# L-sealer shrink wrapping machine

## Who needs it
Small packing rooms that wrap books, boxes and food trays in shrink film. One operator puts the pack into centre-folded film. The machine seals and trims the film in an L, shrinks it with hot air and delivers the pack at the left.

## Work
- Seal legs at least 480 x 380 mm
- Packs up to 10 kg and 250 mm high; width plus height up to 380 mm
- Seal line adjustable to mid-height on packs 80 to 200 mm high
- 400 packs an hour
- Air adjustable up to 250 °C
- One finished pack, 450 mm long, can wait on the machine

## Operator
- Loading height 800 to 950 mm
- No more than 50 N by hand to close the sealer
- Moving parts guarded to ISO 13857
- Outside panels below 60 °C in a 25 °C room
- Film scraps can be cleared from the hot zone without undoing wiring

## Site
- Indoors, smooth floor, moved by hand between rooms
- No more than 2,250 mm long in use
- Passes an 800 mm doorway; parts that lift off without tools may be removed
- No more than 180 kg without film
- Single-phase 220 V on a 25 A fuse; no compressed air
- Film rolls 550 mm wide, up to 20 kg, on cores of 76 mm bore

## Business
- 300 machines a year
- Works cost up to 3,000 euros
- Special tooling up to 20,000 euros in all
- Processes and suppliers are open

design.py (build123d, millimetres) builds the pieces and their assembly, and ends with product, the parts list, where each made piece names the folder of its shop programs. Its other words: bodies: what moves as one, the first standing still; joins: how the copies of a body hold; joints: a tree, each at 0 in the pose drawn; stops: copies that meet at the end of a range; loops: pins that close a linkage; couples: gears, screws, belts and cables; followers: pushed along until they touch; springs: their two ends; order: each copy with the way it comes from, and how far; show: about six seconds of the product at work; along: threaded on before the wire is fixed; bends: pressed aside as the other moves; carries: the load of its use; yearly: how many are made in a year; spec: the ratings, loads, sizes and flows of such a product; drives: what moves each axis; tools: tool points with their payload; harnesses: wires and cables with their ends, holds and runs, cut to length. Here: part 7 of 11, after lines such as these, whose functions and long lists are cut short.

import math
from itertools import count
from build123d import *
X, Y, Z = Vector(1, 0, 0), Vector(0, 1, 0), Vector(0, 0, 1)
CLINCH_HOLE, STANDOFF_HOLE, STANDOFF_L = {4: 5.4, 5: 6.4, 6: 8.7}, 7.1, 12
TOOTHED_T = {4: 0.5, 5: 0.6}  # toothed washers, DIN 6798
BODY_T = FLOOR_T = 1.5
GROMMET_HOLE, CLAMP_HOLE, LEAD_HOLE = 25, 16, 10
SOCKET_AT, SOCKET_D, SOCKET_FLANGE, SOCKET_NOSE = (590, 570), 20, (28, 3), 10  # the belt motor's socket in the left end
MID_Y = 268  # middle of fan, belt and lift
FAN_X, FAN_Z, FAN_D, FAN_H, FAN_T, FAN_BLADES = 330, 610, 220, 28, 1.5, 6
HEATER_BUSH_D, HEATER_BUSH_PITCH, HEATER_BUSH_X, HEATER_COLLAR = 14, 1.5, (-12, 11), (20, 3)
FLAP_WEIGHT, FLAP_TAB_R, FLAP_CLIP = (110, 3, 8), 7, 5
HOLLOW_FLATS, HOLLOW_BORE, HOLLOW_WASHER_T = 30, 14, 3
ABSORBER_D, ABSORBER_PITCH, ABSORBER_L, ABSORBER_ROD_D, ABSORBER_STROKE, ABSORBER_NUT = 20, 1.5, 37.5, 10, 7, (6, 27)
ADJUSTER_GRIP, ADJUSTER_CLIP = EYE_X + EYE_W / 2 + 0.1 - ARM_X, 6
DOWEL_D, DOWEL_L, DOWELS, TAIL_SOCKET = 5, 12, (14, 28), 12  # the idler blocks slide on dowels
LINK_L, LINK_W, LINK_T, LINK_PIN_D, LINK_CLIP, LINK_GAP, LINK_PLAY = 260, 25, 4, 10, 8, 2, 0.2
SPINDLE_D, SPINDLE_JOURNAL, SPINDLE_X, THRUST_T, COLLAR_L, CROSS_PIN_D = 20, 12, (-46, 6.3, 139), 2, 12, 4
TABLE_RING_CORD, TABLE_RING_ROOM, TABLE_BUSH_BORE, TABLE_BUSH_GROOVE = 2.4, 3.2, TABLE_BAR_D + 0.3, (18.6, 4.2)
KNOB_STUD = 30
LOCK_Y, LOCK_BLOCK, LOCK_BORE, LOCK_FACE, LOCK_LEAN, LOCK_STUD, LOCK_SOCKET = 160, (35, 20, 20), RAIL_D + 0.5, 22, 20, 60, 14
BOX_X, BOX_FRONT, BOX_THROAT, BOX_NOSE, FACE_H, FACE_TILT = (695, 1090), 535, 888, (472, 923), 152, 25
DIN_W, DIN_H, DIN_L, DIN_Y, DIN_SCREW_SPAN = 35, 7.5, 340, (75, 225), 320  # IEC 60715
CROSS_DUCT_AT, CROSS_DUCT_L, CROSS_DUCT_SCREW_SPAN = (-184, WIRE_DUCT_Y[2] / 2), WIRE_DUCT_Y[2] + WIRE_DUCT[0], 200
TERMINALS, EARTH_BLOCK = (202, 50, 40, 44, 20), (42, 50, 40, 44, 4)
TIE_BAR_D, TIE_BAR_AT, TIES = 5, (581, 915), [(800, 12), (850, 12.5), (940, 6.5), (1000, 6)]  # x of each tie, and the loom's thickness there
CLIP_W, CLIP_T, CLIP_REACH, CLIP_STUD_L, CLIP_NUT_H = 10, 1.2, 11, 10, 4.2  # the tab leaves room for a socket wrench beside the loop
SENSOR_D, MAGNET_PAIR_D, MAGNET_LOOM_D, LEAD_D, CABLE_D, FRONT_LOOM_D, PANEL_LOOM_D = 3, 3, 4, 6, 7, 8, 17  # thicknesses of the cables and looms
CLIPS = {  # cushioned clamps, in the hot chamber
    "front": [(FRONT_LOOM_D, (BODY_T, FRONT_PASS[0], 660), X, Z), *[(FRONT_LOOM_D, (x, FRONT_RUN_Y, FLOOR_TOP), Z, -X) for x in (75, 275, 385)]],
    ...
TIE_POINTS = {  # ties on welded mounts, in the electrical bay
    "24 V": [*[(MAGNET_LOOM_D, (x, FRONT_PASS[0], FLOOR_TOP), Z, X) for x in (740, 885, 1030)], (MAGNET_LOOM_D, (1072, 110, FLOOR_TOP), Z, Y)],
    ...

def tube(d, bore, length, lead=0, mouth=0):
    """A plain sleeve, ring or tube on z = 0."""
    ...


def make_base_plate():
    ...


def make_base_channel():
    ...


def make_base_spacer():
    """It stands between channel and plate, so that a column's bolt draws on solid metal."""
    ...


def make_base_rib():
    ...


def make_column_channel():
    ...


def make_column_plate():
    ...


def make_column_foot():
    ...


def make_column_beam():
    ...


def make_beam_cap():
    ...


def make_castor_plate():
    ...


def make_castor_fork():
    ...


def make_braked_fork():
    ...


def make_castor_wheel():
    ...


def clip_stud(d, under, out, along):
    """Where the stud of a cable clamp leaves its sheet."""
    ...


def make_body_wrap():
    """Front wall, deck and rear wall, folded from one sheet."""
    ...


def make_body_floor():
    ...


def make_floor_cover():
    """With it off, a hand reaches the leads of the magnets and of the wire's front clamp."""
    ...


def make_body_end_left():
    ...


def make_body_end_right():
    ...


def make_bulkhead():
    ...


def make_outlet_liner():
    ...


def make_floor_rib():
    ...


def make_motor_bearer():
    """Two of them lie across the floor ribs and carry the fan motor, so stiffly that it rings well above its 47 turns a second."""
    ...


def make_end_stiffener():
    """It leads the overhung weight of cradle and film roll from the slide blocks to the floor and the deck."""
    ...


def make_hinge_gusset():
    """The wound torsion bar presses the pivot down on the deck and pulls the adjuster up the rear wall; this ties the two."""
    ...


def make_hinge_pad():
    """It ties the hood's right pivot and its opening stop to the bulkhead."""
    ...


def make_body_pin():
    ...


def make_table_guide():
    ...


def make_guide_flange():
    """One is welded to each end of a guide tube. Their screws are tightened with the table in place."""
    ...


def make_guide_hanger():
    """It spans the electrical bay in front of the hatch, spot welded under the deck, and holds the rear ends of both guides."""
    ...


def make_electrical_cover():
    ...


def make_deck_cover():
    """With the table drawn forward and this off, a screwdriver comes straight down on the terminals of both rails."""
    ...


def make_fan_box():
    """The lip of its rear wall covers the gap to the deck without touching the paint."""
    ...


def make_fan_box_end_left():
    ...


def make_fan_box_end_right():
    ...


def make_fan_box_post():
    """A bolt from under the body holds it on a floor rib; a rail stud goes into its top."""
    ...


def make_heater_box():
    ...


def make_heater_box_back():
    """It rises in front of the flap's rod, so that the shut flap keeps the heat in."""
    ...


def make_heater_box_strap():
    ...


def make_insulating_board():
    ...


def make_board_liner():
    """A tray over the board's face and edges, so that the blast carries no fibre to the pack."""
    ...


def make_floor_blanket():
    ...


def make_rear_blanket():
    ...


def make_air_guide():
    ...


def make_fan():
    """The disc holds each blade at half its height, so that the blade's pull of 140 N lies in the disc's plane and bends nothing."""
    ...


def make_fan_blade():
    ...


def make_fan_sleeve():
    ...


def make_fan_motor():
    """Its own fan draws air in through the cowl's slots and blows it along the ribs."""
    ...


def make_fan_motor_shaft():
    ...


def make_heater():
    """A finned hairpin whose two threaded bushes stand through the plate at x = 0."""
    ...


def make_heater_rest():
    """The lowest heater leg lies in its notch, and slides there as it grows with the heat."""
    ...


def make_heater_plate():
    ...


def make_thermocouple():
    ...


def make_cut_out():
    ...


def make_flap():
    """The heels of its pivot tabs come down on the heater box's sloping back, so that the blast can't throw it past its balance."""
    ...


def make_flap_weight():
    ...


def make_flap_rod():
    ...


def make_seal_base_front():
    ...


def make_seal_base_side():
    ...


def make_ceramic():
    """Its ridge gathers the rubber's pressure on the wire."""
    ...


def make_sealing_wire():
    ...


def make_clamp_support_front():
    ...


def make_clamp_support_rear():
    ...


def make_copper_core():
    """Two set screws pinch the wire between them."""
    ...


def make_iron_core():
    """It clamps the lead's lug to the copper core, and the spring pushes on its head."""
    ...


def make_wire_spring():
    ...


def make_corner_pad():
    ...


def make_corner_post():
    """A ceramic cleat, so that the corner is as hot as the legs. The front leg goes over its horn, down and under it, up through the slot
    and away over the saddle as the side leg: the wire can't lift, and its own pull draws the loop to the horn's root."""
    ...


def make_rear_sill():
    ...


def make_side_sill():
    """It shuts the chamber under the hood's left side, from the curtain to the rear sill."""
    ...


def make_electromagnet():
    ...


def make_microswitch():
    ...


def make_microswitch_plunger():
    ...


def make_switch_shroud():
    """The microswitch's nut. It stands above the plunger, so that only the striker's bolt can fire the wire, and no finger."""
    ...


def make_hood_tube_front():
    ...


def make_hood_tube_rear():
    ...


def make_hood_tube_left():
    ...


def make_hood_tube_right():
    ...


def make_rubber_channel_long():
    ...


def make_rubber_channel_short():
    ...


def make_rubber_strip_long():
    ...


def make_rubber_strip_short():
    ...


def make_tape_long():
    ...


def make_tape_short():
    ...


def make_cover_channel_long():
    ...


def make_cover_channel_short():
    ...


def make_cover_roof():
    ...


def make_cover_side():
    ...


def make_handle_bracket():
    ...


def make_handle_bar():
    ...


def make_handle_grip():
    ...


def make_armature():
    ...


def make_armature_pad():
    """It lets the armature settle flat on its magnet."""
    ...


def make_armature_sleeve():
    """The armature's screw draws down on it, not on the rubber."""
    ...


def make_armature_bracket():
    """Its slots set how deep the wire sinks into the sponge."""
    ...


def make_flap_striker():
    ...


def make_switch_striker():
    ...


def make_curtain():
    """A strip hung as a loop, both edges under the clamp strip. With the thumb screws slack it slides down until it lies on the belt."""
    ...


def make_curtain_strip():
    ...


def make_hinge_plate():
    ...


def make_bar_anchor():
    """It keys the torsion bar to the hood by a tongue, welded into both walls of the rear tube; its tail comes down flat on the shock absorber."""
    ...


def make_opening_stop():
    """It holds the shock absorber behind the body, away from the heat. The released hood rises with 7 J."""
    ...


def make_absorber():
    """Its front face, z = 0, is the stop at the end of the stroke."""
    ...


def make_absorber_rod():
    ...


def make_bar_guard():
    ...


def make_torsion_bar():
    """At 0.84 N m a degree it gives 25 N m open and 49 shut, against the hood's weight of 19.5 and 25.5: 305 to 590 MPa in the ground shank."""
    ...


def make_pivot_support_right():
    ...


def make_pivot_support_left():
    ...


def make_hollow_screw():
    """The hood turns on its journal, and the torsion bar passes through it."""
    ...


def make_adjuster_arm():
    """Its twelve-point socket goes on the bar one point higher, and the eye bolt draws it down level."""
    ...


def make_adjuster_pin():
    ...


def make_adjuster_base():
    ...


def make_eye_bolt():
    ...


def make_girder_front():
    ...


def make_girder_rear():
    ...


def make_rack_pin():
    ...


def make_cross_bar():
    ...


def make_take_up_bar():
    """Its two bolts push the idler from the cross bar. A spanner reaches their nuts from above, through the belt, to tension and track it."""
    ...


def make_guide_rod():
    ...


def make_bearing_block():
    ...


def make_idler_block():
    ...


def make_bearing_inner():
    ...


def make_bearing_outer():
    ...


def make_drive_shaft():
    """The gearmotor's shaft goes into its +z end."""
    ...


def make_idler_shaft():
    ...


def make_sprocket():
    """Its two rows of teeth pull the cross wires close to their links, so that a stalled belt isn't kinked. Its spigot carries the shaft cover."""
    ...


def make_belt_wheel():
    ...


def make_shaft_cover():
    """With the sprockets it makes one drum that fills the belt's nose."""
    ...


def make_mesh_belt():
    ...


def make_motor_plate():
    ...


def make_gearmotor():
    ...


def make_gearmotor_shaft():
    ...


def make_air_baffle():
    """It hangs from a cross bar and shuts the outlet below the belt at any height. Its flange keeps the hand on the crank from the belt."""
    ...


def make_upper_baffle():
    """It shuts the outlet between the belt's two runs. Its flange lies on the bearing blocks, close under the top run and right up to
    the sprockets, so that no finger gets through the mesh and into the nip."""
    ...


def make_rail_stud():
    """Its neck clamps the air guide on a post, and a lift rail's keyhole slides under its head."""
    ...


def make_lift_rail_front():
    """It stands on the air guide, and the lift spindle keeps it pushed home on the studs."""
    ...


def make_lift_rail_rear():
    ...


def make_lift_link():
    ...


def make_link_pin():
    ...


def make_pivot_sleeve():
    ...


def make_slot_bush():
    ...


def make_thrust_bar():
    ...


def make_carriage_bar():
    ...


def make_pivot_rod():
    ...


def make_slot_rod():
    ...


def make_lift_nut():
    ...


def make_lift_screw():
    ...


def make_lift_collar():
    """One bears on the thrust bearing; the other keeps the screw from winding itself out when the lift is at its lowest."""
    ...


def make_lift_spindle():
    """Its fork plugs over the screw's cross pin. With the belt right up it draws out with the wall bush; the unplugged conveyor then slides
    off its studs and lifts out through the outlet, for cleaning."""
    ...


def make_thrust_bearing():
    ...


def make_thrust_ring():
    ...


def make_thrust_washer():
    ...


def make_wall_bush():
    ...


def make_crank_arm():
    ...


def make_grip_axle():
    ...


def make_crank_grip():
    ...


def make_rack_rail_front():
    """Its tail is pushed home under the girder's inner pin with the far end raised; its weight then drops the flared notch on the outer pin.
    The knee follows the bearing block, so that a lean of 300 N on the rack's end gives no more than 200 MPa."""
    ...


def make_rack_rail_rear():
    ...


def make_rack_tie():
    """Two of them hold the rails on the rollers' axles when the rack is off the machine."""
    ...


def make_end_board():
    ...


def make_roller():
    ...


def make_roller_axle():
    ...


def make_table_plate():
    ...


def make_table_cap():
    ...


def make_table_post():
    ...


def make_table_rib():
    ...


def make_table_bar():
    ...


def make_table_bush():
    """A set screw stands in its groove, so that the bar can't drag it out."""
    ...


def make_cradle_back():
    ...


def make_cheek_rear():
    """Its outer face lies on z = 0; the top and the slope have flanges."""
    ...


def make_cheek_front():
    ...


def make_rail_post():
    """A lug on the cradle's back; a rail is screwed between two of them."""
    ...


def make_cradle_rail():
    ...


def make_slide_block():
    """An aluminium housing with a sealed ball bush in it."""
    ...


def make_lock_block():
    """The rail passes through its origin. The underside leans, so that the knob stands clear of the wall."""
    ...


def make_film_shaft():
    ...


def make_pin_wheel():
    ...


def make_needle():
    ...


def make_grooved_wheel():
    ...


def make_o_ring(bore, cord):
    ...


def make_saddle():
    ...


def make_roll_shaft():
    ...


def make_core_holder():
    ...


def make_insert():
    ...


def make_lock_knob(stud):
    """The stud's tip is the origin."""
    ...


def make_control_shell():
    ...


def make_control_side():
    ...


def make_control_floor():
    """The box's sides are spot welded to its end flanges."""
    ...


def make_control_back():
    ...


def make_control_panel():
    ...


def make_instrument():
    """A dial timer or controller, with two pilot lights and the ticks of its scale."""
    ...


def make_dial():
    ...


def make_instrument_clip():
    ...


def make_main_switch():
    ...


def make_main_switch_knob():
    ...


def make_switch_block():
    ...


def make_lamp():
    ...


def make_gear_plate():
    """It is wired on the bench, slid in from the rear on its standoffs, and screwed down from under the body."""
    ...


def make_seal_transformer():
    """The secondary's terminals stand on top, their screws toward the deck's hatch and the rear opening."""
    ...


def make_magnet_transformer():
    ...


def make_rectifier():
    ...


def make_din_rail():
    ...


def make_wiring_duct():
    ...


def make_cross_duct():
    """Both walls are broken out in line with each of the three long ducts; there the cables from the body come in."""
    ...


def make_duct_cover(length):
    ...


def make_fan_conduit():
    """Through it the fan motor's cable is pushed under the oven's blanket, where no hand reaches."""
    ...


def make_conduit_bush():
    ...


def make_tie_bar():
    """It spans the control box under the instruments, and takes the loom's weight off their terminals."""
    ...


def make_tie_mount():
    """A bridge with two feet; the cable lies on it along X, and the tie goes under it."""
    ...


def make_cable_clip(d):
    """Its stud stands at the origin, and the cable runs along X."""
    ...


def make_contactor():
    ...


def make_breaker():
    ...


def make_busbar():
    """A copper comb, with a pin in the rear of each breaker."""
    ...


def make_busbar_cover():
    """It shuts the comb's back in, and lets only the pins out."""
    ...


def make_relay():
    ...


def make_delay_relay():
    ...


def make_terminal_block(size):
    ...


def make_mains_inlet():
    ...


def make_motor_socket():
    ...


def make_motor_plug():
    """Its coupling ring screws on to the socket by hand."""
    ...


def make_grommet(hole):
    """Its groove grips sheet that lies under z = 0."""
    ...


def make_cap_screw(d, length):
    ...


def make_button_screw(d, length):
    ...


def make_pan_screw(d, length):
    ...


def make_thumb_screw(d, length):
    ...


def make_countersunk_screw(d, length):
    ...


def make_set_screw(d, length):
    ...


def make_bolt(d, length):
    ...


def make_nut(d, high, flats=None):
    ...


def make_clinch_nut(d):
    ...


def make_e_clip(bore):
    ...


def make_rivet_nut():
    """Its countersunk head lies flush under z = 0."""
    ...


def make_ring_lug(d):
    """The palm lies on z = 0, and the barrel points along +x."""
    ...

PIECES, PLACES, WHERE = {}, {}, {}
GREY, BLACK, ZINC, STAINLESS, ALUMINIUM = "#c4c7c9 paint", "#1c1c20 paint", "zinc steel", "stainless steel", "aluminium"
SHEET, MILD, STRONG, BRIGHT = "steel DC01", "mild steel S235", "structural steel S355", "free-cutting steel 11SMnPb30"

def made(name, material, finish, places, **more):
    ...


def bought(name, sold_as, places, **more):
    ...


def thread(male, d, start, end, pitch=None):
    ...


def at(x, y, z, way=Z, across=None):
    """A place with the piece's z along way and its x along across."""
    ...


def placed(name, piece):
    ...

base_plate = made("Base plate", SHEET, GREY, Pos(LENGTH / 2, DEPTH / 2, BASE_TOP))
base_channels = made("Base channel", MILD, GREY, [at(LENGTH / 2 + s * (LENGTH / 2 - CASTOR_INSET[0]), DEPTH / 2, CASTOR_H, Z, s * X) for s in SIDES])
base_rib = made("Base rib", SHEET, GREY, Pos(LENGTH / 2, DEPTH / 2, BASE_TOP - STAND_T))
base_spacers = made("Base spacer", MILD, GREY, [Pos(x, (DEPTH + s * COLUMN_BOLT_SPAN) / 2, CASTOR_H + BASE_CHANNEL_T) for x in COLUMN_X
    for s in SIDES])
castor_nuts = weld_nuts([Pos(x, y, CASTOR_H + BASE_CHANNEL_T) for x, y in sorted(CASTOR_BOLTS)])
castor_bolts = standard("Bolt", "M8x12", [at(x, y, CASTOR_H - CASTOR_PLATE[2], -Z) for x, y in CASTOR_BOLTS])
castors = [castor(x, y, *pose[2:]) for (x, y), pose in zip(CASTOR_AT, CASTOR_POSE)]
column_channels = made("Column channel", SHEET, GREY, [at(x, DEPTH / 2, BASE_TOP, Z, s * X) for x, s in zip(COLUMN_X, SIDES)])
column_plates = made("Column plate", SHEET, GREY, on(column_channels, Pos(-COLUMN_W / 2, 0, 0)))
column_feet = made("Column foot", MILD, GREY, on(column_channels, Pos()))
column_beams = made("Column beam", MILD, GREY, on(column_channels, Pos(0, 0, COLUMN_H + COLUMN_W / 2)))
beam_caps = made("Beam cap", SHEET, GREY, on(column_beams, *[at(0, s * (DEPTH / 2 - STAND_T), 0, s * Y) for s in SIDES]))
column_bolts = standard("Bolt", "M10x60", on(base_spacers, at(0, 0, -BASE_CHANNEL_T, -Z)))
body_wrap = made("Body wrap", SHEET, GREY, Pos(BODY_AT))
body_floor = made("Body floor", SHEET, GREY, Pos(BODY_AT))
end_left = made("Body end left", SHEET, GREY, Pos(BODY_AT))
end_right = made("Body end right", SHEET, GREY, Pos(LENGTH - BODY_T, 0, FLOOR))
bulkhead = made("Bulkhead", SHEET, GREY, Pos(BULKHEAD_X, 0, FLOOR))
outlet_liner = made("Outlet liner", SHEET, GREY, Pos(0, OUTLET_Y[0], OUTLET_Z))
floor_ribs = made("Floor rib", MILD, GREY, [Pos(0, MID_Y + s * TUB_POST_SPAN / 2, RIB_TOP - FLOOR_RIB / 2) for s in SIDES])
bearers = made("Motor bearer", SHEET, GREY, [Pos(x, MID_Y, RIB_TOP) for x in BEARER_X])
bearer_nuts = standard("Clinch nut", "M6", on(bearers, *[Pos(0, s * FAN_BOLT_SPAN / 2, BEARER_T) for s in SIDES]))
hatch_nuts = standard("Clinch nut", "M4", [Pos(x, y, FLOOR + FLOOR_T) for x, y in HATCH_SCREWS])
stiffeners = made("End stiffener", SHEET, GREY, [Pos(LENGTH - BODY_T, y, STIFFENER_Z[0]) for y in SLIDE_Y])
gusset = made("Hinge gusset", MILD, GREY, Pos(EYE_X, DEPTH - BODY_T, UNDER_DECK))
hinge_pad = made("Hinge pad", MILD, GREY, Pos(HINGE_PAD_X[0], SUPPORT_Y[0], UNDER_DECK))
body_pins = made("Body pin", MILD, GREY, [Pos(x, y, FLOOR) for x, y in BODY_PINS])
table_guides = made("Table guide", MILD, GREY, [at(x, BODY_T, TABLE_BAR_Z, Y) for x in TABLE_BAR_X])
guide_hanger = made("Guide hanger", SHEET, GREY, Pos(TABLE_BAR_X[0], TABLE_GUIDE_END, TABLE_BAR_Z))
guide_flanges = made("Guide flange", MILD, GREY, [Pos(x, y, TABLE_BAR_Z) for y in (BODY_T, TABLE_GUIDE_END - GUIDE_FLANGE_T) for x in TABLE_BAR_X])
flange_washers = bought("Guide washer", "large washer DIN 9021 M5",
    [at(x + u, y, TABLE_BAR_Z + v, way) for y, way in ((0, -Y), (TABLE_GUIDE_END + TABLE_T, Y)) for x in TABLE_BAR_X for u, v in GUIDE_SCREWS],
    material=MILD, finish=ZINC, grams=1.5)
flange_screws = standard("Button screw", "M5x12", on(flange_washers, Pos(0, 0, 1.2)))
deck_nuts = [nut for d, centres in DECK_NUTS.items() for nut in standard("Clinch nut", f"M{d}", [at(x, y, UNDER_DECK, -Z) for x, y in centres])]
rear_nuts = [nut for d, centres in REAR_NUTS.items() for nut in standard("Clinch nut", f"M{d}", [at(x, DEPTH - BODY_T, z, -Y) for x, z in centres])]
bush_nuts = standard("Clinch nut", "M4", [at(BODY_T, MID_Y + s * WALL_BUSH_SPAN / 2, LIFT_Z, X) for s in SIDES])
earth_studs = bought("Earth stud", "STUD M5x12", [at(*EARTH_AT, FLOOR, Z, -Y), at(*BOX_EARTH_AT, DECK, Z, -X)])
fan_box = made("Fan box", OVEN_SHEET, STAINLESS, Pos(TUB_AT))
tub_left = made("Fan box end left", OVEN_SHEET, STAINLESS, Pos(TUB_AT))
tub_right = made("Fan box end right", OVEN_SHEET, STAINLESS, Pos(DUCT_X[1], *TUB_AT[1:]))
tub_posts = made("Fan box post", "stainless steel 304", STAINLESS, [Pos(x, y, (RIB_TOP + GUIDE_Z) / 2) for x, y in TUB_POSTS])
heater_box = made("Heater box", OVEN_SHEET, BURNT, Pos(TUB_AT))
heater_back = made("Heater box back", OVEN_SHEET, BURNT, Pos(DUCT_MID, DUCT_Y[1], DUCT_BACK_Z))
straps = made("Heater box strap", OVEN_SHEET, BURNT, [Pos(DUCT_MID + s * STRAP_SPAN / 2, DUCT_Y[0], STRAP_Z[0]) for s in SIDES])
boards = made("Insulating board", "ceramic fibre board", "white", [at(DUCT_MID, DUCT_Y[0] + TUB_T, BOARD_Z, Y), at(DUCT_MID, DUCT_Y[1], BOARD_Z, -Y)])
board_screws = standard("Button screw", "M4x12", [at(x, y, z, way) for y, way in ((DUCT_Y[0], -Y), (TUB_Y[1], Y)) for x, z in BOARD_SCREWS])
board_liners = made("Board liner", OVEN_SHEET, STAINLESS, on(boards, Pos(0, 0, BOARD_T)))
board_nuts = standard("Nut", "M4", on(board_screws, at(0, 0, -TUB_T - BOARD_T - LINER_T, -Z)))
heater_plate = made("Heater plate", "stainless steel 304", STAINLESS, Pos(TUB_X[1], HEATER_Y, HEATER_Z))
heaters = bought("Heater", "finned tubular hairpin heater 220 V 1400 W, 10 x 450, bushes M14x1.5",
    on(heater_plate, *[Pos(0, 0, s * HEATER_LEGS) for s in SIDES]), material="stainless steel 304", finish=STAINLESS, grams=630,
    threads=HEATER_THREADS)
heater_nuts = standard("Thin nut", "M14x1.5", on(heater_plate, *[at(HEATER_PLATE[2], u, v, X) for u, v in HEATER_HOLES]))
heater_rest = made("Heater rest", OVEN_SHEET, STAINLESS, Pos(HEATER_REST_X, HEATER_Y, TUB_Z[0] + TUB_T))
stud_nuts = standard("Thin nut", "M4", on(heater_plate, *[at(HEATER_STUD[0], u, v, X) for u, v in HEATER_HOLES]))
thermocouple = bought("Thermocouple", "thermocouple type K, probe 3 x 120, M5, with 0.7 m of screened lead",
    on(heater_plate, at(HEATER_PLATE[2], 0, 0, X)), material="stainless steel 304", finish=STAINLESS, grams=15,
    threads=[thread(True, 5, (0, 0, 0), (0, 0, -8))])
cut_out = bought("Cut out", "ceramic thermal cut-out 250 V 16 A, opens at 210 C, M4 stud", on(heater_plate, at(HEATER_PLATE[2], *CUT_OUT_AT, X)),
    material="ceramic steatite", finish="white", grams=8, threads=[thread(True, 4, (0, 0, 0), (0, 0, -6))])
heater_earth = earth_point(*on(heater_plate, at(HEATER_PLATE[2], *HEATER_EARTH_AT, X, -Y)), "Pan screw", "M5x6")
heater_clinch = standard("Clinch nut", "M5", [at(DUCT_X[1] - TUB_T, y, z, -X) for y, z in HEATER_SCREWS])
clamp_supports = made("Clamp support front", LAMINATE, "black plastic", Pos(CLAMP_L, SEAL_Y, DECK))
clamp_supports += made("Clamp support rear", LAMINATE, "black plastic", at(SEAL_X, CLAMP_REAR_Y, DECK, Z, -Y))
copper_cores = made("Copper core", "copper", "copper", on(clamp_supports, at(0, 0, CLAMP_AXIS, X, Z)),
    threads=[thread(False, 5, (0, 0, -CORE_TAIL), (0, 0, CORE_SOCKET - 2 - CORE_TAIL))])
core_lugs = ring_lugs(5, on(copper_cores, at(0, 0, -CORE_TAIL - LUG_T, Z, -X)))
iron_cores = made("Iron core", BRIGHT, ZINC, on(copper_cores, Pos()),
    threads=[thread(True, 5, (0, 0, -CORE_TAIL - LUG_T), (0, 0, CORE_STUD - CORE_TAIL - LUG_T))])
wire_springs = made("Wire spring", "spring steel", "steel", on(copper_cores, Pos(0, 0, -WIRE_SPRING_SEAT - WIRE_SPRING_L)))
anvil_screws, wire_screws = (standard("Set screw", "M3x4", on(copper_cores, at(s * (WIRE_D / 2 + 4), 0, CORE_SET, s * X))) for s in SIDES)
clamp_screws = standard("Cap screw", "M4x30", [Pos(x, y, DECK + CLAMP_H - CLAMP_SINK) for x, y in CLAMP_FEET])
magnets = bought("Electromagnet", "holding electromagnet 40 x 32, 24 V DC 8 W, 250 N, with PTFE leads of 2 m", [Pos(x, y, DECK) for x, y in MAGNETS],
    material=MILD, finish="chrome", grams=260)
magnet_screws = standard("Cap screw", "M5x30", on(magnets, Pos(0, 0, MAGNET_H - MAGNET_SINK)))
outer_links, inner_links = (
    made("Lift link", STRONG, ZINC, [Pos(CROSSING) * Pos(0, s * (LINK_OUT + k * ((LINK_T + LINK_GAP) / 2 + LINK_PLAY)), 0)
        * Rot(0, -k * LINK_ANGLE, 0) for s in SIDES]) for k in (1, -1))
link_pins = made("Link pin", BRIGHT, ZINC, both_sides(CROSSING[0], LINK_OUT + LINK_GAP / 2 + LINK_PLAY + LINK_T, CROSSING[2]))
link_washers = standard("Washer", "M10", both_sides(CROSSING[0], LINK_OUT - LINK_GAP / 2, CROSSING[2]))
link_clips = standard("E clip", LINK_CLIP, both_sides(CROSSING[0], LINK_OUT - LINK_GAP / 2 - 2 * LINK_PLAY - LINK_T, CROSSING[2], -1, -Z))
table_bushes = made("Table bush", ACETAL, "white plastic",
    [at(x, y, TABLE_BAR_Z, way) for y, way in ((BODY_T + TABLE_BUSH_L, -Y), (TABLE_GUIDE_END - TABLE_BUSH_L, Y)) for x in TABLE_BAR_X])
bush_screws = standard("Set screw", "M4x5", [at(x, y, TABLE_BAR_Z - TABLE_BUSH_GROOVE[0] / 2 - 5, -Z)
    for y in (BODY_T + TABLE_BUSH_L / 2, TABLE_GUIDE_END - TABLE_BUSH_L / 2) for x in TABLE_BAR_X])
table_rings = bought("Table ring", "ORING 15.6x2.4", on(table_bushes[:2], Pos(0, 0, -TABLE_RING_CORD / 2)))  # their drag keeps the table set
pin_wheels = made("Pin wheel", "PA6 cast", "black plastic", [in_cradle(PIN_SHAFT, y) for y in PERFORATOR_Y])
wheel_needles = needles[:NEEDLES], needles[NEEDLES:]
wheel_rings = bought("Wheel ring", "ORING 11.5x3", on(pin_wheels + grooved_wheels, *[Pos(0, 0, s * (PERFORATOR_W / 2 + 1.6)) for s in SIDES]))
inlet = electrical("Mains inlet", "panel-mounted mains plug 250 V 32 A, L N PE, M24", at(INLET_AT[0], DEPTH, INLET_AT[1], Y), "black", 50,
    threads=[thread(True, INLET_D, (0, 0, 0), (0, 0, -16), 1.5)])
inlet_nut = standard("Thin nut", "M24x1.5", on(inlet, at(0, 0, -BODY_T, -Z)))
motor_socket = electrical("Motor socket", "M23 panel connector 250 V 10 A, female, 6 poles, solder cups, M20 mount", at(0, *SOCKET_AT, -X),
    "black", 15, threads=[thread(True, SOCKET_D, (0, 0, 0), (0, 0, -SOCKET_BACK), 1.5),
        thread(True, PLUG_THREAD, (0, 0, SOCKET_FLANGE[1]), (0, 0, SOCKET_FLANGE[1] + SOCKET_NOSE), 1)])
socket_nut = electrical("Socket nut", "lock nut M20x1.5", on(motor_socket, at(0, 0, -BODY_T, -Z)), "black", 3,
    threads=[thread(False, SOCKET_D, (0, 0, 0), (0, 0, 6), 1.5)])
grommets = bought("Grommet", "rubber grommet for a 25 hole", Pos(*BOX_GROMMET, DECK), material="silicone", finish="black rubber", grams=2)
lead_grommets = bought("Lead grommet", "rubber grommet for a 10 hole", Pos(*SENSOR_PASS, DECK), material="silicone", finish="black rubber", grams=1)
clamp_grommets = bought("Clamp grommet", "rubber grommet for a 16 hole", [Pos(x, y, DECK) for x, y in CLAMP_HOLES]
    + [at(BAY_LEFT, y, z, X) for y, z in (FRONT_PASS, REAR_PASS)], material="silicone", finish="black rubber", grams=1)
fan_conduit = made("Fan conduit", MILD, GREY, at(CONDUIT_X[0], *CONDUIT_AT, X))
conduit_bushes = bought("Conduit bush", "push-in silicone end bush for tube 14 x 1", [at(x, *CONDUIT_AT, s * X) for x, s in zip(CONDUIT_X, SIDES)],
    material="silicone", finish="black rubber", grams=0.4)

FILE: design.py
tie_bar = made("Tie bar", MILD, GREY, at(BOX_X[0] + BODY_T, *TIE_BAR_AT, X))


def cable_clamp(d, under, out, along):
    """A stud whose head lies flush in the sheet, under the body's coat, and on it the clamp and a lock nut."""
    place = at(*clip_stud(d, under, out, along), out, along)
    clamp = bought(f"Cable clamp {d}", f"steel cable clamp, P type, with silicone cushion, for {d} mm", place, material=MILD, finish=ZINC,
        grams=round(2 + 0.25 * d))
    nut = bought("Lock nut M4", "all-metal lock nut DIN 980 M4", place * Pos(0, 0, 2 * CLIP_T), material=MILD, finish=ZINC, grams=1,
        threads=[thread(False, 4, (0, 0, 0), (0, 0, CLIP_NUT_H))])
    return bought("Clamp stud", f"STUD M4x{CLIP_STUD_L}", place * Pos(0, 0, -BODY_T), finish=GREY) + clamp + nut


def facing(copies, way):
    return [copy for copy in copies if Plane(WHERE[copy]).z_dir == way]


cable_clamps = {run: [cable_clamp(*clip) for clip in clips] for run, clips in CLIPS.items()}
tie_mounts = {run: bought("Tie mount", "steel cable tie mount 28 x 8, for spot welding", [at(*under, out, along) for _, under, out, along in points],
    material=SHEET, finish=GREY, grams=2) for run, points in TIE_POINTS.items()}
floor_studs, left_studs, bulkhead_studs = (facing([parts[0] for run in cable_clamps.values() for parts in run], way) for way in (Z, X, -X))
floor_mounts, deck_mounts, rear_mounts, bulkhead_mounts, right_mounts = (facing(sum(tie_mounts.values(), []), way) for way in (Z, -Z, -Y, X, -X))

if __name__ == "__main__":
    assembly = Compound(children=[
        *placed("Base plate", make_base_plate()),  # Base plate
        *placed("Base channel", make_base_channel()),  # Base channel
        *placed("Base rib", make_base_rib()),  # Base rib
        *placed("Base spacer", make_base_spacer()),  # Base spacer
        *placed("Weld nut M8", make_nut(8, 6.5, 14)),  # Weld nut M8
        *placed("Bolt M8x12", make_bolt(8, 12)),  # Bolt M8x12
        *placed("Braked castor plate", make_castor_plate()),  # Braked castor plate
        *placed("Braked castor fork", make_braked_fork()),  # Braked castor fork
        *placed("Braked castor wheel", make_castor_wheel()),  # Braked castor wheel
        *placed("Castor plate", make_castor_plate()),  # Castor plate
        *placed("Castor fork", make_castor_fork()),  # Castor fork
        *placed("Castor wheel", make_castor_wheel()),  # Castor wheel
        *placed("Column channel", make_column_channel()),  # Column channel
        *placed("Column plate", make_column_plate()),  # Column plate
        *placed("Column foot", make_column_foot()),  # Column foot
        *placed("Column beam", make_column_beam()),  # Column beam
        *placed("Beam cap", make_beam_cap()),  # Beam cap
        *placed("Bolt M10x60", make_bolt(10, 60)),  # Bolt M10x60
        *placed("Body wrap", make_body_wrap()),  # Body wrap
        *placed("Body floor", make_body_floor()),  # Body floor
        *placed("Body end left", make_body_end_left()),  # Body end left
        *placed("Body end right", make_body_end_right()),  # Body end right
        *placed("Bulkhead", make_bulkhead()),  # Bulkhead
        *placed("Outlet liner", make_outlet_liner()),  # Outlet liner
        *placed("Floor rib", make_floor_rib()),  # Floor rib
        *placed("Motor bearer", make_motor_bearer()),  # Motor bearer
        *placed("Floor cover", make_floor_cover()),  # Floor cover
        *placed("End stiffener", make_end_stiffener()),  # End stiffener
        *placed("Hinge gusset", make_hinge_gusset()),  # Hinge gusset
        *placed("Hinge pad", make_hinge_pad()),  # Hinge pad
        *placed("Body pin", make_body_pin()),  # Body pin
        *placed("Bolt M8x20", make_bolt(8, 20)),  # Bolt M8x20
        *placed("Table guide", make_table_guide()),  # Table guide
        *placed("Guide hanger", make_guide_hanger()),  # Guide hanger
        *placed("Guide flange", make_guide_flange()),  # Guide flange
        *placed("Guide washer", tube(15, 5.3, 1.2)),  # Guide washer
        *placed("Clinch nut M4", make_clinch_nut(4)),  # Clinch nut M4
        *placed("Clinch nut M5", make_clinch_nut(5)),  # Clinch nut M5
        *placed("Clinch nut M6", make_clinch_nut(6)),  # Clinch nut M6
        *placed("Standoff", tube(STANDOFF_HOLE, 5, STANDOFF_L)),  # Standoff
        *placed("Earth stud", tube(5, 0, 12)),  # Earth stud
        *placed("Toothed washer M4", tube(8, 4.3, TOOTHED_T[4])),  # Toothed washer M4
        *placed("Toothed washer M5", tube(10, 5.3, TOOTHED_T[5])),  # Toothed washer M5
        *placed("Ring lug M5", make_ring_lug(5)),  # Ring lug M5
        *placed("Nut M5", make_nut(5, 4.7)),  # Nut M5
        *placed("Electrical cover", make_electrical_cover()),  # Electrical cover
        *placed("Deck cover", make_deck_cover()),  # Deck cover
        *placed("Pan screw M4x8", make_pan_screw(4, 8)),  # Pan screw M4x8
        *placed("Fan box", make_fan_box()),  # Fan box
        *placed("Fan box end left", make_fan_box_end_left()),  # Fan box end left
        *placed("Fan box end right", make_fan_box_end_right()),  # Fan box end right
        *placed("Fan box post", make_fan_box_post()),  # Fan box post
        *placed("Heater box", make_heater_box()),  # Heater box
        *placed("Heater box back", make_heater_box_back()),  # Heater box back
        *placed("Heater box strap", make_heater_box_strap()),  # Heater box strap
        *placed("Insulating board", make_insulating_board()),  # Insulating board
        *placed("Button screw M4x12", make_button_screw(4, 12)),  # Button screw M4x12
        *placed("Board liner", make_board_liner()),  # Board liner
        *placed("Floor blanket", make_floor_blanket()),  # Floor blanket
        *placed("Rear blanket", make_rear_blanket()),  # Rear blanket
        *placed("Air guide", make_air_guide()),  # Air guide
        *placed("Rail stud", make_rail_stud()),  # Rail stud
        *placed("Bolt M8x35", make_bolt(8, 35)),  # Bolt M8x35
        *placed("Fan motor", make_fan_motor()),  # Fan motor
        *placed("Fan motor shaft", make_fan_motor_shaft()),  # Fan motor shaft
        *placed("Fan sleeve", make_fan_sleeve()),  # Fan sleeve
        *placed("Fan", make_fan()),  # Fan
        *placed("Fan blade", make_fan_blade()),  # Fan blade
        *placed("Set screw M6x8", make_set_screw(6, 8)),  # Set screw M6x8
        *placed("Heater plate", make_heater_plate()),  # Heater plate
        *placed("Heater", make_heater()),  # Heater
        *placed("Thin nut M14x1.5", make_nut(HEATER_BUSH_D, 7)),  # Thin nut M14x1.5
        *placed("Heater rest", make_heater_rest()),  # Heater rest
        *placed("Thin nut M4", make_nut(4, 2)),  # Thin nut M4
        *placed("Ring lug M4", make_ring_lug(4)),  # Ring lug M4
        *placed("Nut M4", make_nut(4, 3.2)),  # Nut M4
        *placed("Thermocouple", make_thermocouple()),  # Thermocouple
        *placed("Cut out", make_cut_out()),  # Cut out
        *placed("Cap screw M5x10", make_cap_screw(5, 10)),  # Cap screw M5x10
        *placed("Flap", make_flap()),  # Flap
        *placed("Flap weight", make_flap_weight()),  # Flap weight
        *placed("Flap rod", make_flap_rod()),  # Flap rod
        *placed("E clip 5", make_e_clip(FLAP_CLIP)),  # E clip 5
        *placed("Seal base front", make_seal_base_front()),  # Seal base front
        *placed("Seal base side", make_seal_base_side()),  # Seal base side
        *placed("Ceramic", make_ceramic()),  # Ceramic
        *placed("Ceramic screw", make_set_screw(4, 5)),  # Ceramic screw
        *placed("Cap screw M4x10", make_cap_screw(4, 10)),  # Cap screw M4x10
        *placed("Set screw M4x5", make_set_screw(4, 5)),  # Set screw M4x5
        *placed("Clamp support front", make_clamp_support_front()),  # Clamp support front
        *placed("Clamp support rear", make_clamp_support_rear()),  # Clamp support rear
        *placed("Copper core", make_copper_core()),  # Copper core
        *placed("Iron core", make_iron_core()),  # Iron core
        *placed("Wire spring", make_wire_spring()),  # Wire spring
        *placed("Set screw M3x4", make_set_screw(3, 4)),  # Set screw M3x4
        *placed("Cap screw M4x30", make_cap_screw(4, 30)),  # Cap screw M4x30
        *placed("Corner pad", make_corner_pad()),  # Corner pad
        *placed("Corner post", make_corner_post()),  # Corner post
        *placed("Cap screw M3x16", make_cap_screw(3, 16)),  # Cap screw M3x16
        *placed("Cap screw M4x20", make_cap_screw(4, 20)),  # Cap screw M4x20
        *placed("Sealing wire", make_sealing_wire()),  # Sealing wire
        *placed("Rear sill", make_rear_sill()),  # Rear sill
        *placed("Side sill", make_side_sill()),  # Side sill
        *placed("Electromagnet", make_electromagnet()),  # Electromagnet
        *placed("Cap screw M5x30", make_cap_screw(5, 30)),  # Cap screw M5x30
        *placed("Microswitch", make_microswitch()),  # Microswitch
        *placed("Microswitch plunger", make_microswitch_plunger()),  # Microswitch plunger
        *placed("Switch shroud", make_switch_shroud()),  # Switch shroud
        *placed("Hood tube front", make_hood_tube_front()),  # Hood tube front
        *placed("Hood tube rear", make_hood_tube_rear()),  # Hood tube rear
        *placed("Hood tube left", make_hood_tube_left()),  # Hood tube left
        *placed("Hood tube right", make_hood_tube_right()),  # Hood tube right
        *placed("Rubber channel long", make_rubber_channel_long()),  # Rubber channel long
        *placed("Rubber channel short", make_rubber_channel_short()),  # Rubber channel short
        *placed("Rubber strip long", make_rubber_strip_long()),  # Rubber strip long
        *placed("Rubber strip short", make_rubber_strip_short()),  # Rubber strip short
        *placed("Cover channel long", make_cover_channel_long()),  # Cover channel long
        *placed("Cover channel short", make_cover_channel_short()),  # Cover channel short
        *placed("Pan screw M4x6", make_pan_screw(4, 6)),  # Pan screw M4x6
        *placed("Button screw M4x6", make_button_screw(4, 6)),  # Button screw M4x6
        *placed("Tape long", make_tape_long()),  # Tape long
        *placed("Tape short", make_tape_short()),  # Tape short
        *placed("Cover roof", make_cover_roof()),  # Cover roof
        *placed("Cover side", make_cover_side()),  # Cover side
        *placed("Handle bracket", make_handle_bracket()),  # Handle bracket
        *placed("Handle bar", make_handle_bar()),  # Handle bar
        *placed("Handle grip", make_handle_grip()),  # Handle grip
        *placed("Button screw M6x20", make_button_screw(6, 20)),  # Button screw M6x20
        *placed("Armature bracket", make_armature_bracket()),  # Armature bracket
        *placed("Armature pad", make_armature_pad()),  # Armature pad
        *placed("Armature", make_armature()),  # Armature
        *placed("Cap screw M6x12", make_cap_screw(6, 12)),  # Cap screw M6x12
        *placed("Armature sleeve", make_armature_sleeve()),  # Armature sleeve
        *placed("Cap screw M6x16", make_cap_screw(6, 16)),  # Cap screw M6x16
        *placed("Rivet nut", make_rivet_nut()),  # Rivet nut
        *placed("Pan screw M5x16", make_pan_screw(5, 16)),  # Pan screw M5x16
        *placed("Flap striker", make_flap_striker()),  # Flap striker
        *placed("Switch striker", make_switch_striker()),  # Switch striker
        *placed("Bolt M6x30", make_bolt(6, 30)),  # Bolt M6x30
        *placed("Nut M6", make_nut(6, 5.2)),  # Nut M6
        *placed("Curtain", make_curtain()),  # Curtain
        *placed("Curtain strip", make_curtain_strip()),  # Curtain strip
        *placed("Thumb screw", make_thumb_screw(4, 8)),  # Thumb screw
        *placed("Hinge plate", make_hinge_plate()),  # Hinge plate
        *placed("Bar anchor", make_bar_anchor()),  # Bar anchor
        *placed("Bar guard", make_bar_guard()),  # Bar guard
        *placed("Pivot support left", make_pivot_support_left()),  # Pivot support left
        *placed("Pivot support right", make_pivot_support_right()),  # Pivot support right
        *placed("Washer M20", tube(37, 21, HOLLOW_WASHER_T)),  # Washer M20
        *placed("Hollow screw", make_hollow_screw()),  # Hollow screw
        *placed("Torsion bar", make_torsion_bar()),  # Torsion bar
        *placed("Adjuster arm", make_adjuster_arm()),  # Adjuster arm
        *placed("Set screw M5x8", make_set_screw(5, 8)),  # Set screw M5x8
        *placed("Adjuster pin", make_adjuster_pin()),  # Adjuster pin
        *placed("E clip 6", make_e_clip(ADJUSTER_CLIP)),  # E clip 6
        *placed("Eye bolt", make_eye_bolt()),  # Eye bolt
        *placed("Adjuster base", make_adjuster_base()),  # Adjuster base
        *placed("Nut M8", make_nut(8, 6.8)),  # Nut M8
        *placed("Opening stop", make_opening_stop()),  # Opening stop
        *placed("Shock absorber", make_absorber()),  # Shock absorber
        *placed("Absorber rod", make_absorber_rod()),  # Absorber rod
        *placed("Absorber nut", make_nut(ABSORBER_D, *ABSORBER_NUT)),  # Absorber nut
        *placed("Button screw M5x12", make_button_screw(5, 12)),  # Button screw M5x12
        *placed("Girder front", make_girder_front()),  # Girder front
        *placed("Girder rear", make_girder_rear()),  # Girder rear
        *placed("Rack pin", make_rack_pin()),  # Rack pin
        *placed("Black screw M5x8", make_button_screw(5, 8)),  # Black screw M5x8
        *placed("Cross bar", make_cross_bar()),  # Cross bar
        *placed("Black screw M5x12", make_button_screw(5, 12)),  # Black screw M5x12
        *placed("Guide rod", make_guide_rod()),  # Guide rod
        *placed("Countersunk screw M4x12", make_countersunk_screw(4, 12)),  # Countersunk screw M4x12
        *placed("Bearing block", make_bearing_block()),  # Bearing block
        *placed("Bearing outer", make_bearing_outer()),  # Bearing outer
        *placed("Bearing inner", make_bearing_inner()),  # Bearing inner
        *placed("Idler block", make_idler_block()),  # Idler block
        *placed("Dowel", tube(DOWEL_D + 0.01, 0, DOWEL_L, lead=0.4)),  # Dowel
        *placed("Take up bar", make_take_up_bar()),  # Take up bar
        *placed("Cap screw M4x16", make_cap_screw(4, 16)),  # Cap screw M4x16
        *placed("Bolt M6x55", make_bolt(6, 55)),  # Bolt M6x55
        *placed("Drive shaft", make_drive_shaft()),  # Drive shaft
        *placed("Shaft cover", make_shaft_cover()),  # Shaft cover
        *placed("Sprocket", make_sprocket()),  # Sprocket
        *placed("Idler shaft", make_idler_shaft()),  # Idler shaft
        *placed("Belt wheel", make_belt_wheel()),  # Belt wheel
        *placed("Mesh belt", make_mesh_belt()),  # Mesh belt
        *placed("Motor plate", make_motor_plate()),  # Motor plate
        *placed("Gearmotor", make_gearmotor()),  # Gearmotor
        *placed("Gearmotor shaft", make_gearmotor_shaft()),  # Gearmotor shaft
        *placed("Cap screw M5x55", make_cap_screw(5, 55)),  # Cap screw M5x55
        *placed("Air baffle", make_air_baffle()),  # Air baffle
        *placed("Button screw M4x8", make_button_screw(4, 8)),  # Button screw M4x8
        *placed("Upper baffle", make_upper_baffle()),  # Upper baffle
        *placed("Pan screw M5x6", make_pan_screw(5, 6)),  # Pan screw M5x6
        *placed("Lift rail front", make_lift_rail_front()),  # Lift rail front
        *placed("Lift rail rear", make_lift_rail_rear()),  # Lift rail rear
        *placed("Lift link", make_lift_link()),  # Lift link
        *placed("Link pin", make_link_pin()),  # Link pin
        *placed("Washer M10", tube(20, 10.5, 2)),  # Washer M10
        *placed("E clip 8", make_e_clip(LINK_CLIP)),  # E clip 8
        *placed("Thrust bar", make_thrust_bar()),  # Thrust bar
        *placed("Carriage bar", make_carriage_bar()),  # Carriage bar
        *placed("Pivot rod", make_pivot_rod()),  # Pivot rod
        *placed("Slot rod", make_slot_rod()),  # Slot rod
        *placed("Pivot sleeve", make_pivot_sleeve()),  # Pivot sleeve
        *placed("Slot bush", make_slot_bush()),  # Slot bush
        *placed("Button screw M6x30", make_button_screw(6, 30)),  # Button screw M6x30
        *placed("Lift nut", make_lift_nut()),  # Lift nut
        *placed("Lift screw", make_lift_screw()),  # Lift screw
        *placed("Lift spindle", make_lift_spindle()),  # Lift spindle
        *placed("Lift collar", make_lift_collar()),  # Lift collar
        *placed("Spring pin", tube(CROSS_PIN_D, 2.4, SPINDLE_D, lead=0.4)),  # Spring pin
        *placed("Thrust washer", make_thrust_washer()),  # Thrust washer
        *placed("Thrust bearing", make_thrust_bearing()),  # Thrust bearing
        *placed("Thrust ring", make_thrust_ring()),  # Thrust ring
        *placed("Wall bush", make_wall_bush()),  # Wall bush
        *placed("Crank arm", make_crank_arm()),  # Crank arm
        *placed("Grip axle", make_grip_axle()),  # Grip axle
        *placed("Crank grip", make_crank_grip()),  # Crank grip
        *placed("Rack rail front", make_rack_rail_front()),  # Rack rail front
        *placed("Rack rail rear", make_rack_rail_rear()),  # Rack rail rear
        *placed("Rack tie", make_rack_tie()),  # Rack tie
        *placed("End board", make_end_board()),  # End board
        *placed("Black screw M4x6", make_button_screw(4, 6)),  # Black screw M4x6
        *placed("Roller", make_roller()),  # Roller
        *placed("Roller axle", make_roller_axle()),  # Roller axle
        *placed("Table plate", make_table_plate()),  # Table plate
        *placed("Table cap", make_table_cap()),  # Table cap
        *placed("Table post", make_table_post()),  # Table post
        *placed("Table rib", make_table_rib()),  # Table rib
        *placed("Table bar", make_table_bar()),  # Table bar
        *placed("Table bush", make_table_bush()),  # Table bush
        *placed("Table ring", make_o_ring(15.6, TABLE_RING_CORD)),  # Table ring
        *placed("Stop washer", tube(24, 8.4, 2)),  # Stop washer
        *placed("Cap screw M8x16", make_cap_screw(8, 16)),  # Cap screw M8x16
        *placed("Cradle back", make_cradle_back()),  # Cradle back
        *placed("Cheek front", make_cheek_front()),  # Cheek front
        *placed("Cheek rear", make_cheek_rear()),  # Cheek rear
        *placed("Rail post", make_rail_post()),  # Rail post
        *placed("Cradle rail", make_cradle_rail()),  # Cradle rail
        *placed("Cap screw M8x20", make_cap_screw(8, 20)),  # Cap screw M8x20
        *placed("Slide block", make_slide_block()),  # Slide block
        *placed("Lock block", make_lock_block()),  # Lock block
        *placed("Film shaft", make_film_shaft()),  # Film shaft
        *placed("Cap screw M5x16", make_cap_screw(5, 16)),  # Cap screw M5x16
        *placed("Pin wheel", make_pin_wheel()),  # Pin wheel
        *placed("Needle", make_needle()),  # Needle
        *placed("Grooved wheel", make_grooved_wheel()),  # Grooved wheel
        *placed("Wheel ring", make_o_ring(11.5, 3)),  # Wheel ring
        *placed("Saddle", make_saddle()),  # Saddle
        *placed("Bolt M6x16", make_bolt(6, 16)),  # Bolt M6x16
        *placed("Roll shaft", make_roll_shaft()),  # Roll shaft
        *placed("Core holder", make_core_holder()),  # Core holder
        *placed("Insert", make_insert()),  # Insert
        *placed("Lock knob", make_lock_knob(KNOB_STUD)),  # Lock knob
        *placed("Cradle knob", make_lock_knob(LOCK_STUD)),  # Cradle knob
        *placed("Control shell", make_control_shell()),  # Control shell
        *placed("Control side", make_control_side()),  # Control side
        *placed("Control floor", make_control_floor()),  # Control floor
        *placed("Control back", make_control_back()),  # Control back
        *placed("Control panel", make_control_panel()),  # Control panel
        *placed("Temperature controller", make_instrument()),  # Temperature controller
        *placed("Seal timer", make_instrument()),  # Seal timer
        *placed("Timer", make_instrument()),  # Timer
        *placed("Belt timer", make_instrument()),  # Belt timer
        *placed("Temperature dial", make_dial()),  # Temperature dial
        *placed("Seal timer dial", make_dial()),  # Seal timer dial
        *placed("Timer dial", make_dial()),  # Timer dial
        *placed("Belt timer dial", make_dial()),  # Belt timer dial
        *placed("Instrument clip", make_instrument_clip()),  # Instrument clip
        *placed("Main switch", make_main_switch()),  # Main switch
        *placed("Main switch knob", make_main_switch_knob()),  # Main switch knob
        *placed("Switch block", make_switch_block()),  # Switch block
        *placed("Lamp", make_lamp()),  # Lamp
        *placed("Thin nut M16x1", make_nut(16, 8)),  # Thin nut M16x1
        *placed("Gear plate", make_gear_plate()),  # Gear plate
        *placed("Seal transformer", make_seal_transformer()),  # Seal transformer
        *placed("Magnet transformer", make_magnet_transformer()),  # Magnet transformer
        *placed("Rectifier", make_rectifier()),  # Rectifier
        *placed("Din rail", make_din_rail()),  # Din rail
        *placed("Wiring duct", make_wiring_duct()),  # Wiring duct
        *placed("Duct cover", make_duct_cover(DIN_L)),  # Duct cover
        *placed("Cross duct", make_cross_duct()),  # Cross duct
        *placed("Cross duct cover", make_duct_cover(CROSS_DUCT_L)),  # Cross duct cover
        *placed("Contactor", make_contactor()),  # Contactor
        *placed("Delay relay", make_delay_relay()),  # Delay relay
        *placed("Relay", make_relay()),  # Relay
        *placed("Breaker 16 A", make_breaker()),  # Breaker 16 A
        *placed("Breaker 6 A", make_breaker()),  # Breaker 6 A
        *placed("Breaker 2 A", make_breaker()),  # Breaker 2 A
        *placed("Busbar", make_busbar()),  # Busbar
        *placed("Busbar cover", make_busbar_cover()),  # Busbar cover
        *placed("Terminal block", make_terminal_block(TERMINALS)),  # Terminal block
        *placed("Earth terminal", make_terminal_block(EARTH_BLOCK)),  # Earth terminal
        *placed("Clamp stud", tube(4, 0, CLIP_STUD_L)),  # Clamp stud
        *placed("Lock nut M4", make_nut(4, CLIP_NUT_H)),  # Lock nut M4

        *placed("Cable clamp 3", make_cable_clip(MAGNET_PAIR_D)),  # Cable clamp 3
        *placed("Cable clamp 7", make_cable_clip(CABLE_D)),  # Cable clamp 7
        *placed("Cable clamp 8", make_cable_clip(FRONT_LOOM_D)),  # Cable clamp 8
        *placed("Tie mount", make_tie_mount()),  # Tie mount
        *placed("Mains inlet", make_mains_inlet()),  # Mains inlet
        *placed("Thin nut M24x1.5", make_nut(24, 12)),  # Thin nut M24x1.5
        *placed("Motor socket", make_motor_socket()),  # Motor socket
        *placed("Socket nut", make_nut(SOCKET_D, 6, 26)),  # Socket nut
        *placed("Motor plug", make_motor_plug()),  # Motor plug
        *placed("Grommet", make_grommet(GROMMET_HOLE)),  # Grommet
        *placed("Lead grommet", make_grommet(LEAD_HOLE)),  # Lead grommet
        *placed("Clamp grommet", make_grommet(CLAMP_HOLE)),  # Clamp grommet
        *placed("Fan conduit", make_fan_conduit()),  # Fan conduit
        *placed("Conduit bush", make_conduit_bush()),  # Conduit bush
        *placed("Tie bar", make_tie_bar()),  # Tie bar
    ])


# Order of assembly


def put(copies, way=None, travel=60, **more):
    return [{"put": copies, **({"from": list(way), "travel": travel} if way else {}), **more}]

def own_z(copy):
    return Plane(WHERE[copy]).z_dir


def drive_in(copies, travel=30):
    """Screws, nuts and pins, each along its own axis."""
    ways = {}
    for copy in copies:
        ways.setdefault(tuple(round(v, 6) for v in own_z(copy)), []).append(copy)
    return [step for way, alike in ways.items() for step in put(alike, way, travel)]


def one_by_one(copies, ways, travel=60):
    return [step for copy, way in zip(copies, ways) for step in put([copy], way, travel)]


def aside(name, steps, way=None, travel=60, **more):
    """Builds a group on the bench, then puts it in."""
    return [{"group": name, "steps": steps}] + put([f"@{name}"], way, travel, **more)


ENDWAYS, SIDEWAYS = (-X, X), (-Y, Y)
OUT_OF_BOX = [[0, 0, 35], [0, 150, 0]]  # from the control box's floor out of its back
THROUGH_BAY = [[0, 40, 0], [0, 0, -100], [0, 500, 0]]  # from a table guide out of the electrical bay
OVER_SWITCHGEAR = [[0, 0, 50], [0, 500, 0]]  # from a duct out of the electrical bay
IN_CHAMBER = Vector(FAN_X, MID_Y, 700)


def clip_steps(*runs):
    """Each clamp is closed round its cable, pushed over its stud and screwed down; the hand comes down through the empty chamber."""
    steps = []
    for copy in [copy for run in runs for parts in cable_clamps[run] for copy in parts[1:]]:
        off = 15 * own_z(copy)
        steps += put([copy], path=[list(off), list(IN_CHAMBER - WHERE[copy].position - off), [0, 0, 400]])
    return steps


def column_steps(k):
    return (put([column_channels[k]]) + put([column_feet[k]], -Z) + put([column_plates[k]], -ENDWAYS[k]) + put([column_beams[k]], Z)
        + drive_in(beam_caps[2 * k:2 * k + 2]))


def guide_steps(k):
    return (put([table_guides[k]]) + put(guide_flanges[k::2], -Z) + drive_in([table_rings[k]], 40) + drive_in(table_bushes[k::2], 40)
        + drive_in(bush_screws[k::2]))


def clamp_steps(k):
    way = own_z(copper_cores[k])
    return (put([clamp_supports[k]]) + one_by_one([copper_cores[k], core_lugs[k], wire_springs[k], iron_cores[k]], (way, -Z, -way, -way))
        + drive_in([anvil_screws[k]]))


def scissor_steps(k):
    way = -SIDEWAYS[k]
    return put([link_pins[k]]) + one_by_one([outer_links[k], link_washers[k], inner_links[k]], [way] * 3) + put([link_clips[k]], Z, 20)


def pin_wheel_steps(k):
    return put([pin_wheels[k]]) + drive_in(wheel_needles[k])


def ring_wheel_ring(k, wheel):
    return put([wheel_rings[2 * k]], Y, 400) + wheel + put([wheel_rings[2 * k + 1]], Y, 400)


stand_steps = (
    put(base_plate)
    + [step for k in range(2) for step in aside(f"base channel {k + 1}",
        put([base_channels[k]]) + drive_in(castor_nuts[8 * k:8 * k + 8] + base_spacers[2 * k:2 * k + 2], 60), -Z)]
    + put(base_rib, -Z)
    + [step for parts in castors for step in put(parts, -Z)]
    + [step for k, way in enumerate(SIDEWAYS) for step in put(castor_bolts[k::2], path=[[0, 0, -12.5], list(80 * way), [0, 0, -120]])]
    + [step for k in range(2) for step in aside(f"column {k + 1}", column_steps(k), Z)] + drive_in(column_bolts, 80)
)
floor_steps = (
    put(body_floor) + put(floor_ribs + fan_conduit + floor_mounts + body_pins + hatch_nuts, Z, 80) + put(earth_studs[:1] + floor_studs, -Z)
    + [step for k in range(2) for step in aside(f"bearer {k + 1}", put([bearers[k]]) + drive_in(bearer_nuts[2 * k:2 * k + 2]), Z)]
)
bulkhead_steps = put(bulkhead) + put(bulkhead_studs + bulkhead_mounts, X)
body_steps = (
    put(body_wrap) + put(gusset + hinge_pad + guide_hanger, -Z, 320) + drive_in(deck_nuts + rear_nuts + deck_mounts + rear_mounts)
    + put(outlet_liner, -Z, 320) + aside("bulkhead", bulkhead_steps, -Z, 320) + aside("floor", floor_steps, -Z)
    + aside("left end", put(end_left) + put(bush_nuts, X) + put(left_studs, -X), -X)
    + aside("right end", put(end_right) + put(stiffeners + right_mounts, -X), X)
    + [step for k in range(2) for step in aside(f"table guide {k + 1}", guide_steps(k), path=[[0, 0, -100], [0, 700, 0]])]
    + drive_in(flange_washers[:4]) + drive_in(flange_screws[:4]) + put(flange_washers[4:], path=THROUGH_BAY)
    + put(flange_screws[4:], path=THROUGH_BAY) + drive_in(grommets + lead_grommets + clamp_grommets + conduit_bushes)
)
# What runs along the floor in front of the oven and behind it is laid and clamped while the chamber is still empty.
floor_wiring_steps = (
    drive_in(inlet + motor_socket, 40) + put(inlet_nut, path=[[0, -50, 0], [0, 0, 100], [0, 150, 0]])
    + put(socket_nut, path=[[60, 0, 0], [0, -100, 0], [40, 0, 0], [0, 0, 400]]) + clip_steps("belt")
    + put(magnets, Z) + drive_in(magnet_screws, 40) + aside("wire clamp 1", clamp_steps(0), Z) + drive_in(clamp_screws[:2], 40)
    + clip_steps("front", "magnet")
)
duct_steps = (
    put(heater_box) + drive_in(heater_clinch) + put(straps, -Y) + put(heater_back, Y)
    + put(boards[:1], -Z, 220) + put(board_liners[:1], Y) + drive_in(board_screws[:4]) + drive_in(board_nuts[:4])
)
fan_box_steps = (
    put(fan_box) + put(tub_posts, -Z, 100) + put(heater_rest, Z, 300) + one_by_one(tub_left + tub_right, ENDWAYS)
    + aside("rear board", put(board_liners[1:]) + put(boards[1:], Y), Z, 300) + drive_in(board_screws[4:]) + drive_in(board_nuts[4:])
    + aside("heater box", duct_steps, Z, 300)
)
heater_steps = (
    put(heater_plate) + put(heaters, -X) + drive_in(heater_nuts, 40) + drive_in(thermocouple + cut_out, 140)
    + one_by_one(heater_earth, [X] * 3) + drive_in(stud_nuts)
)
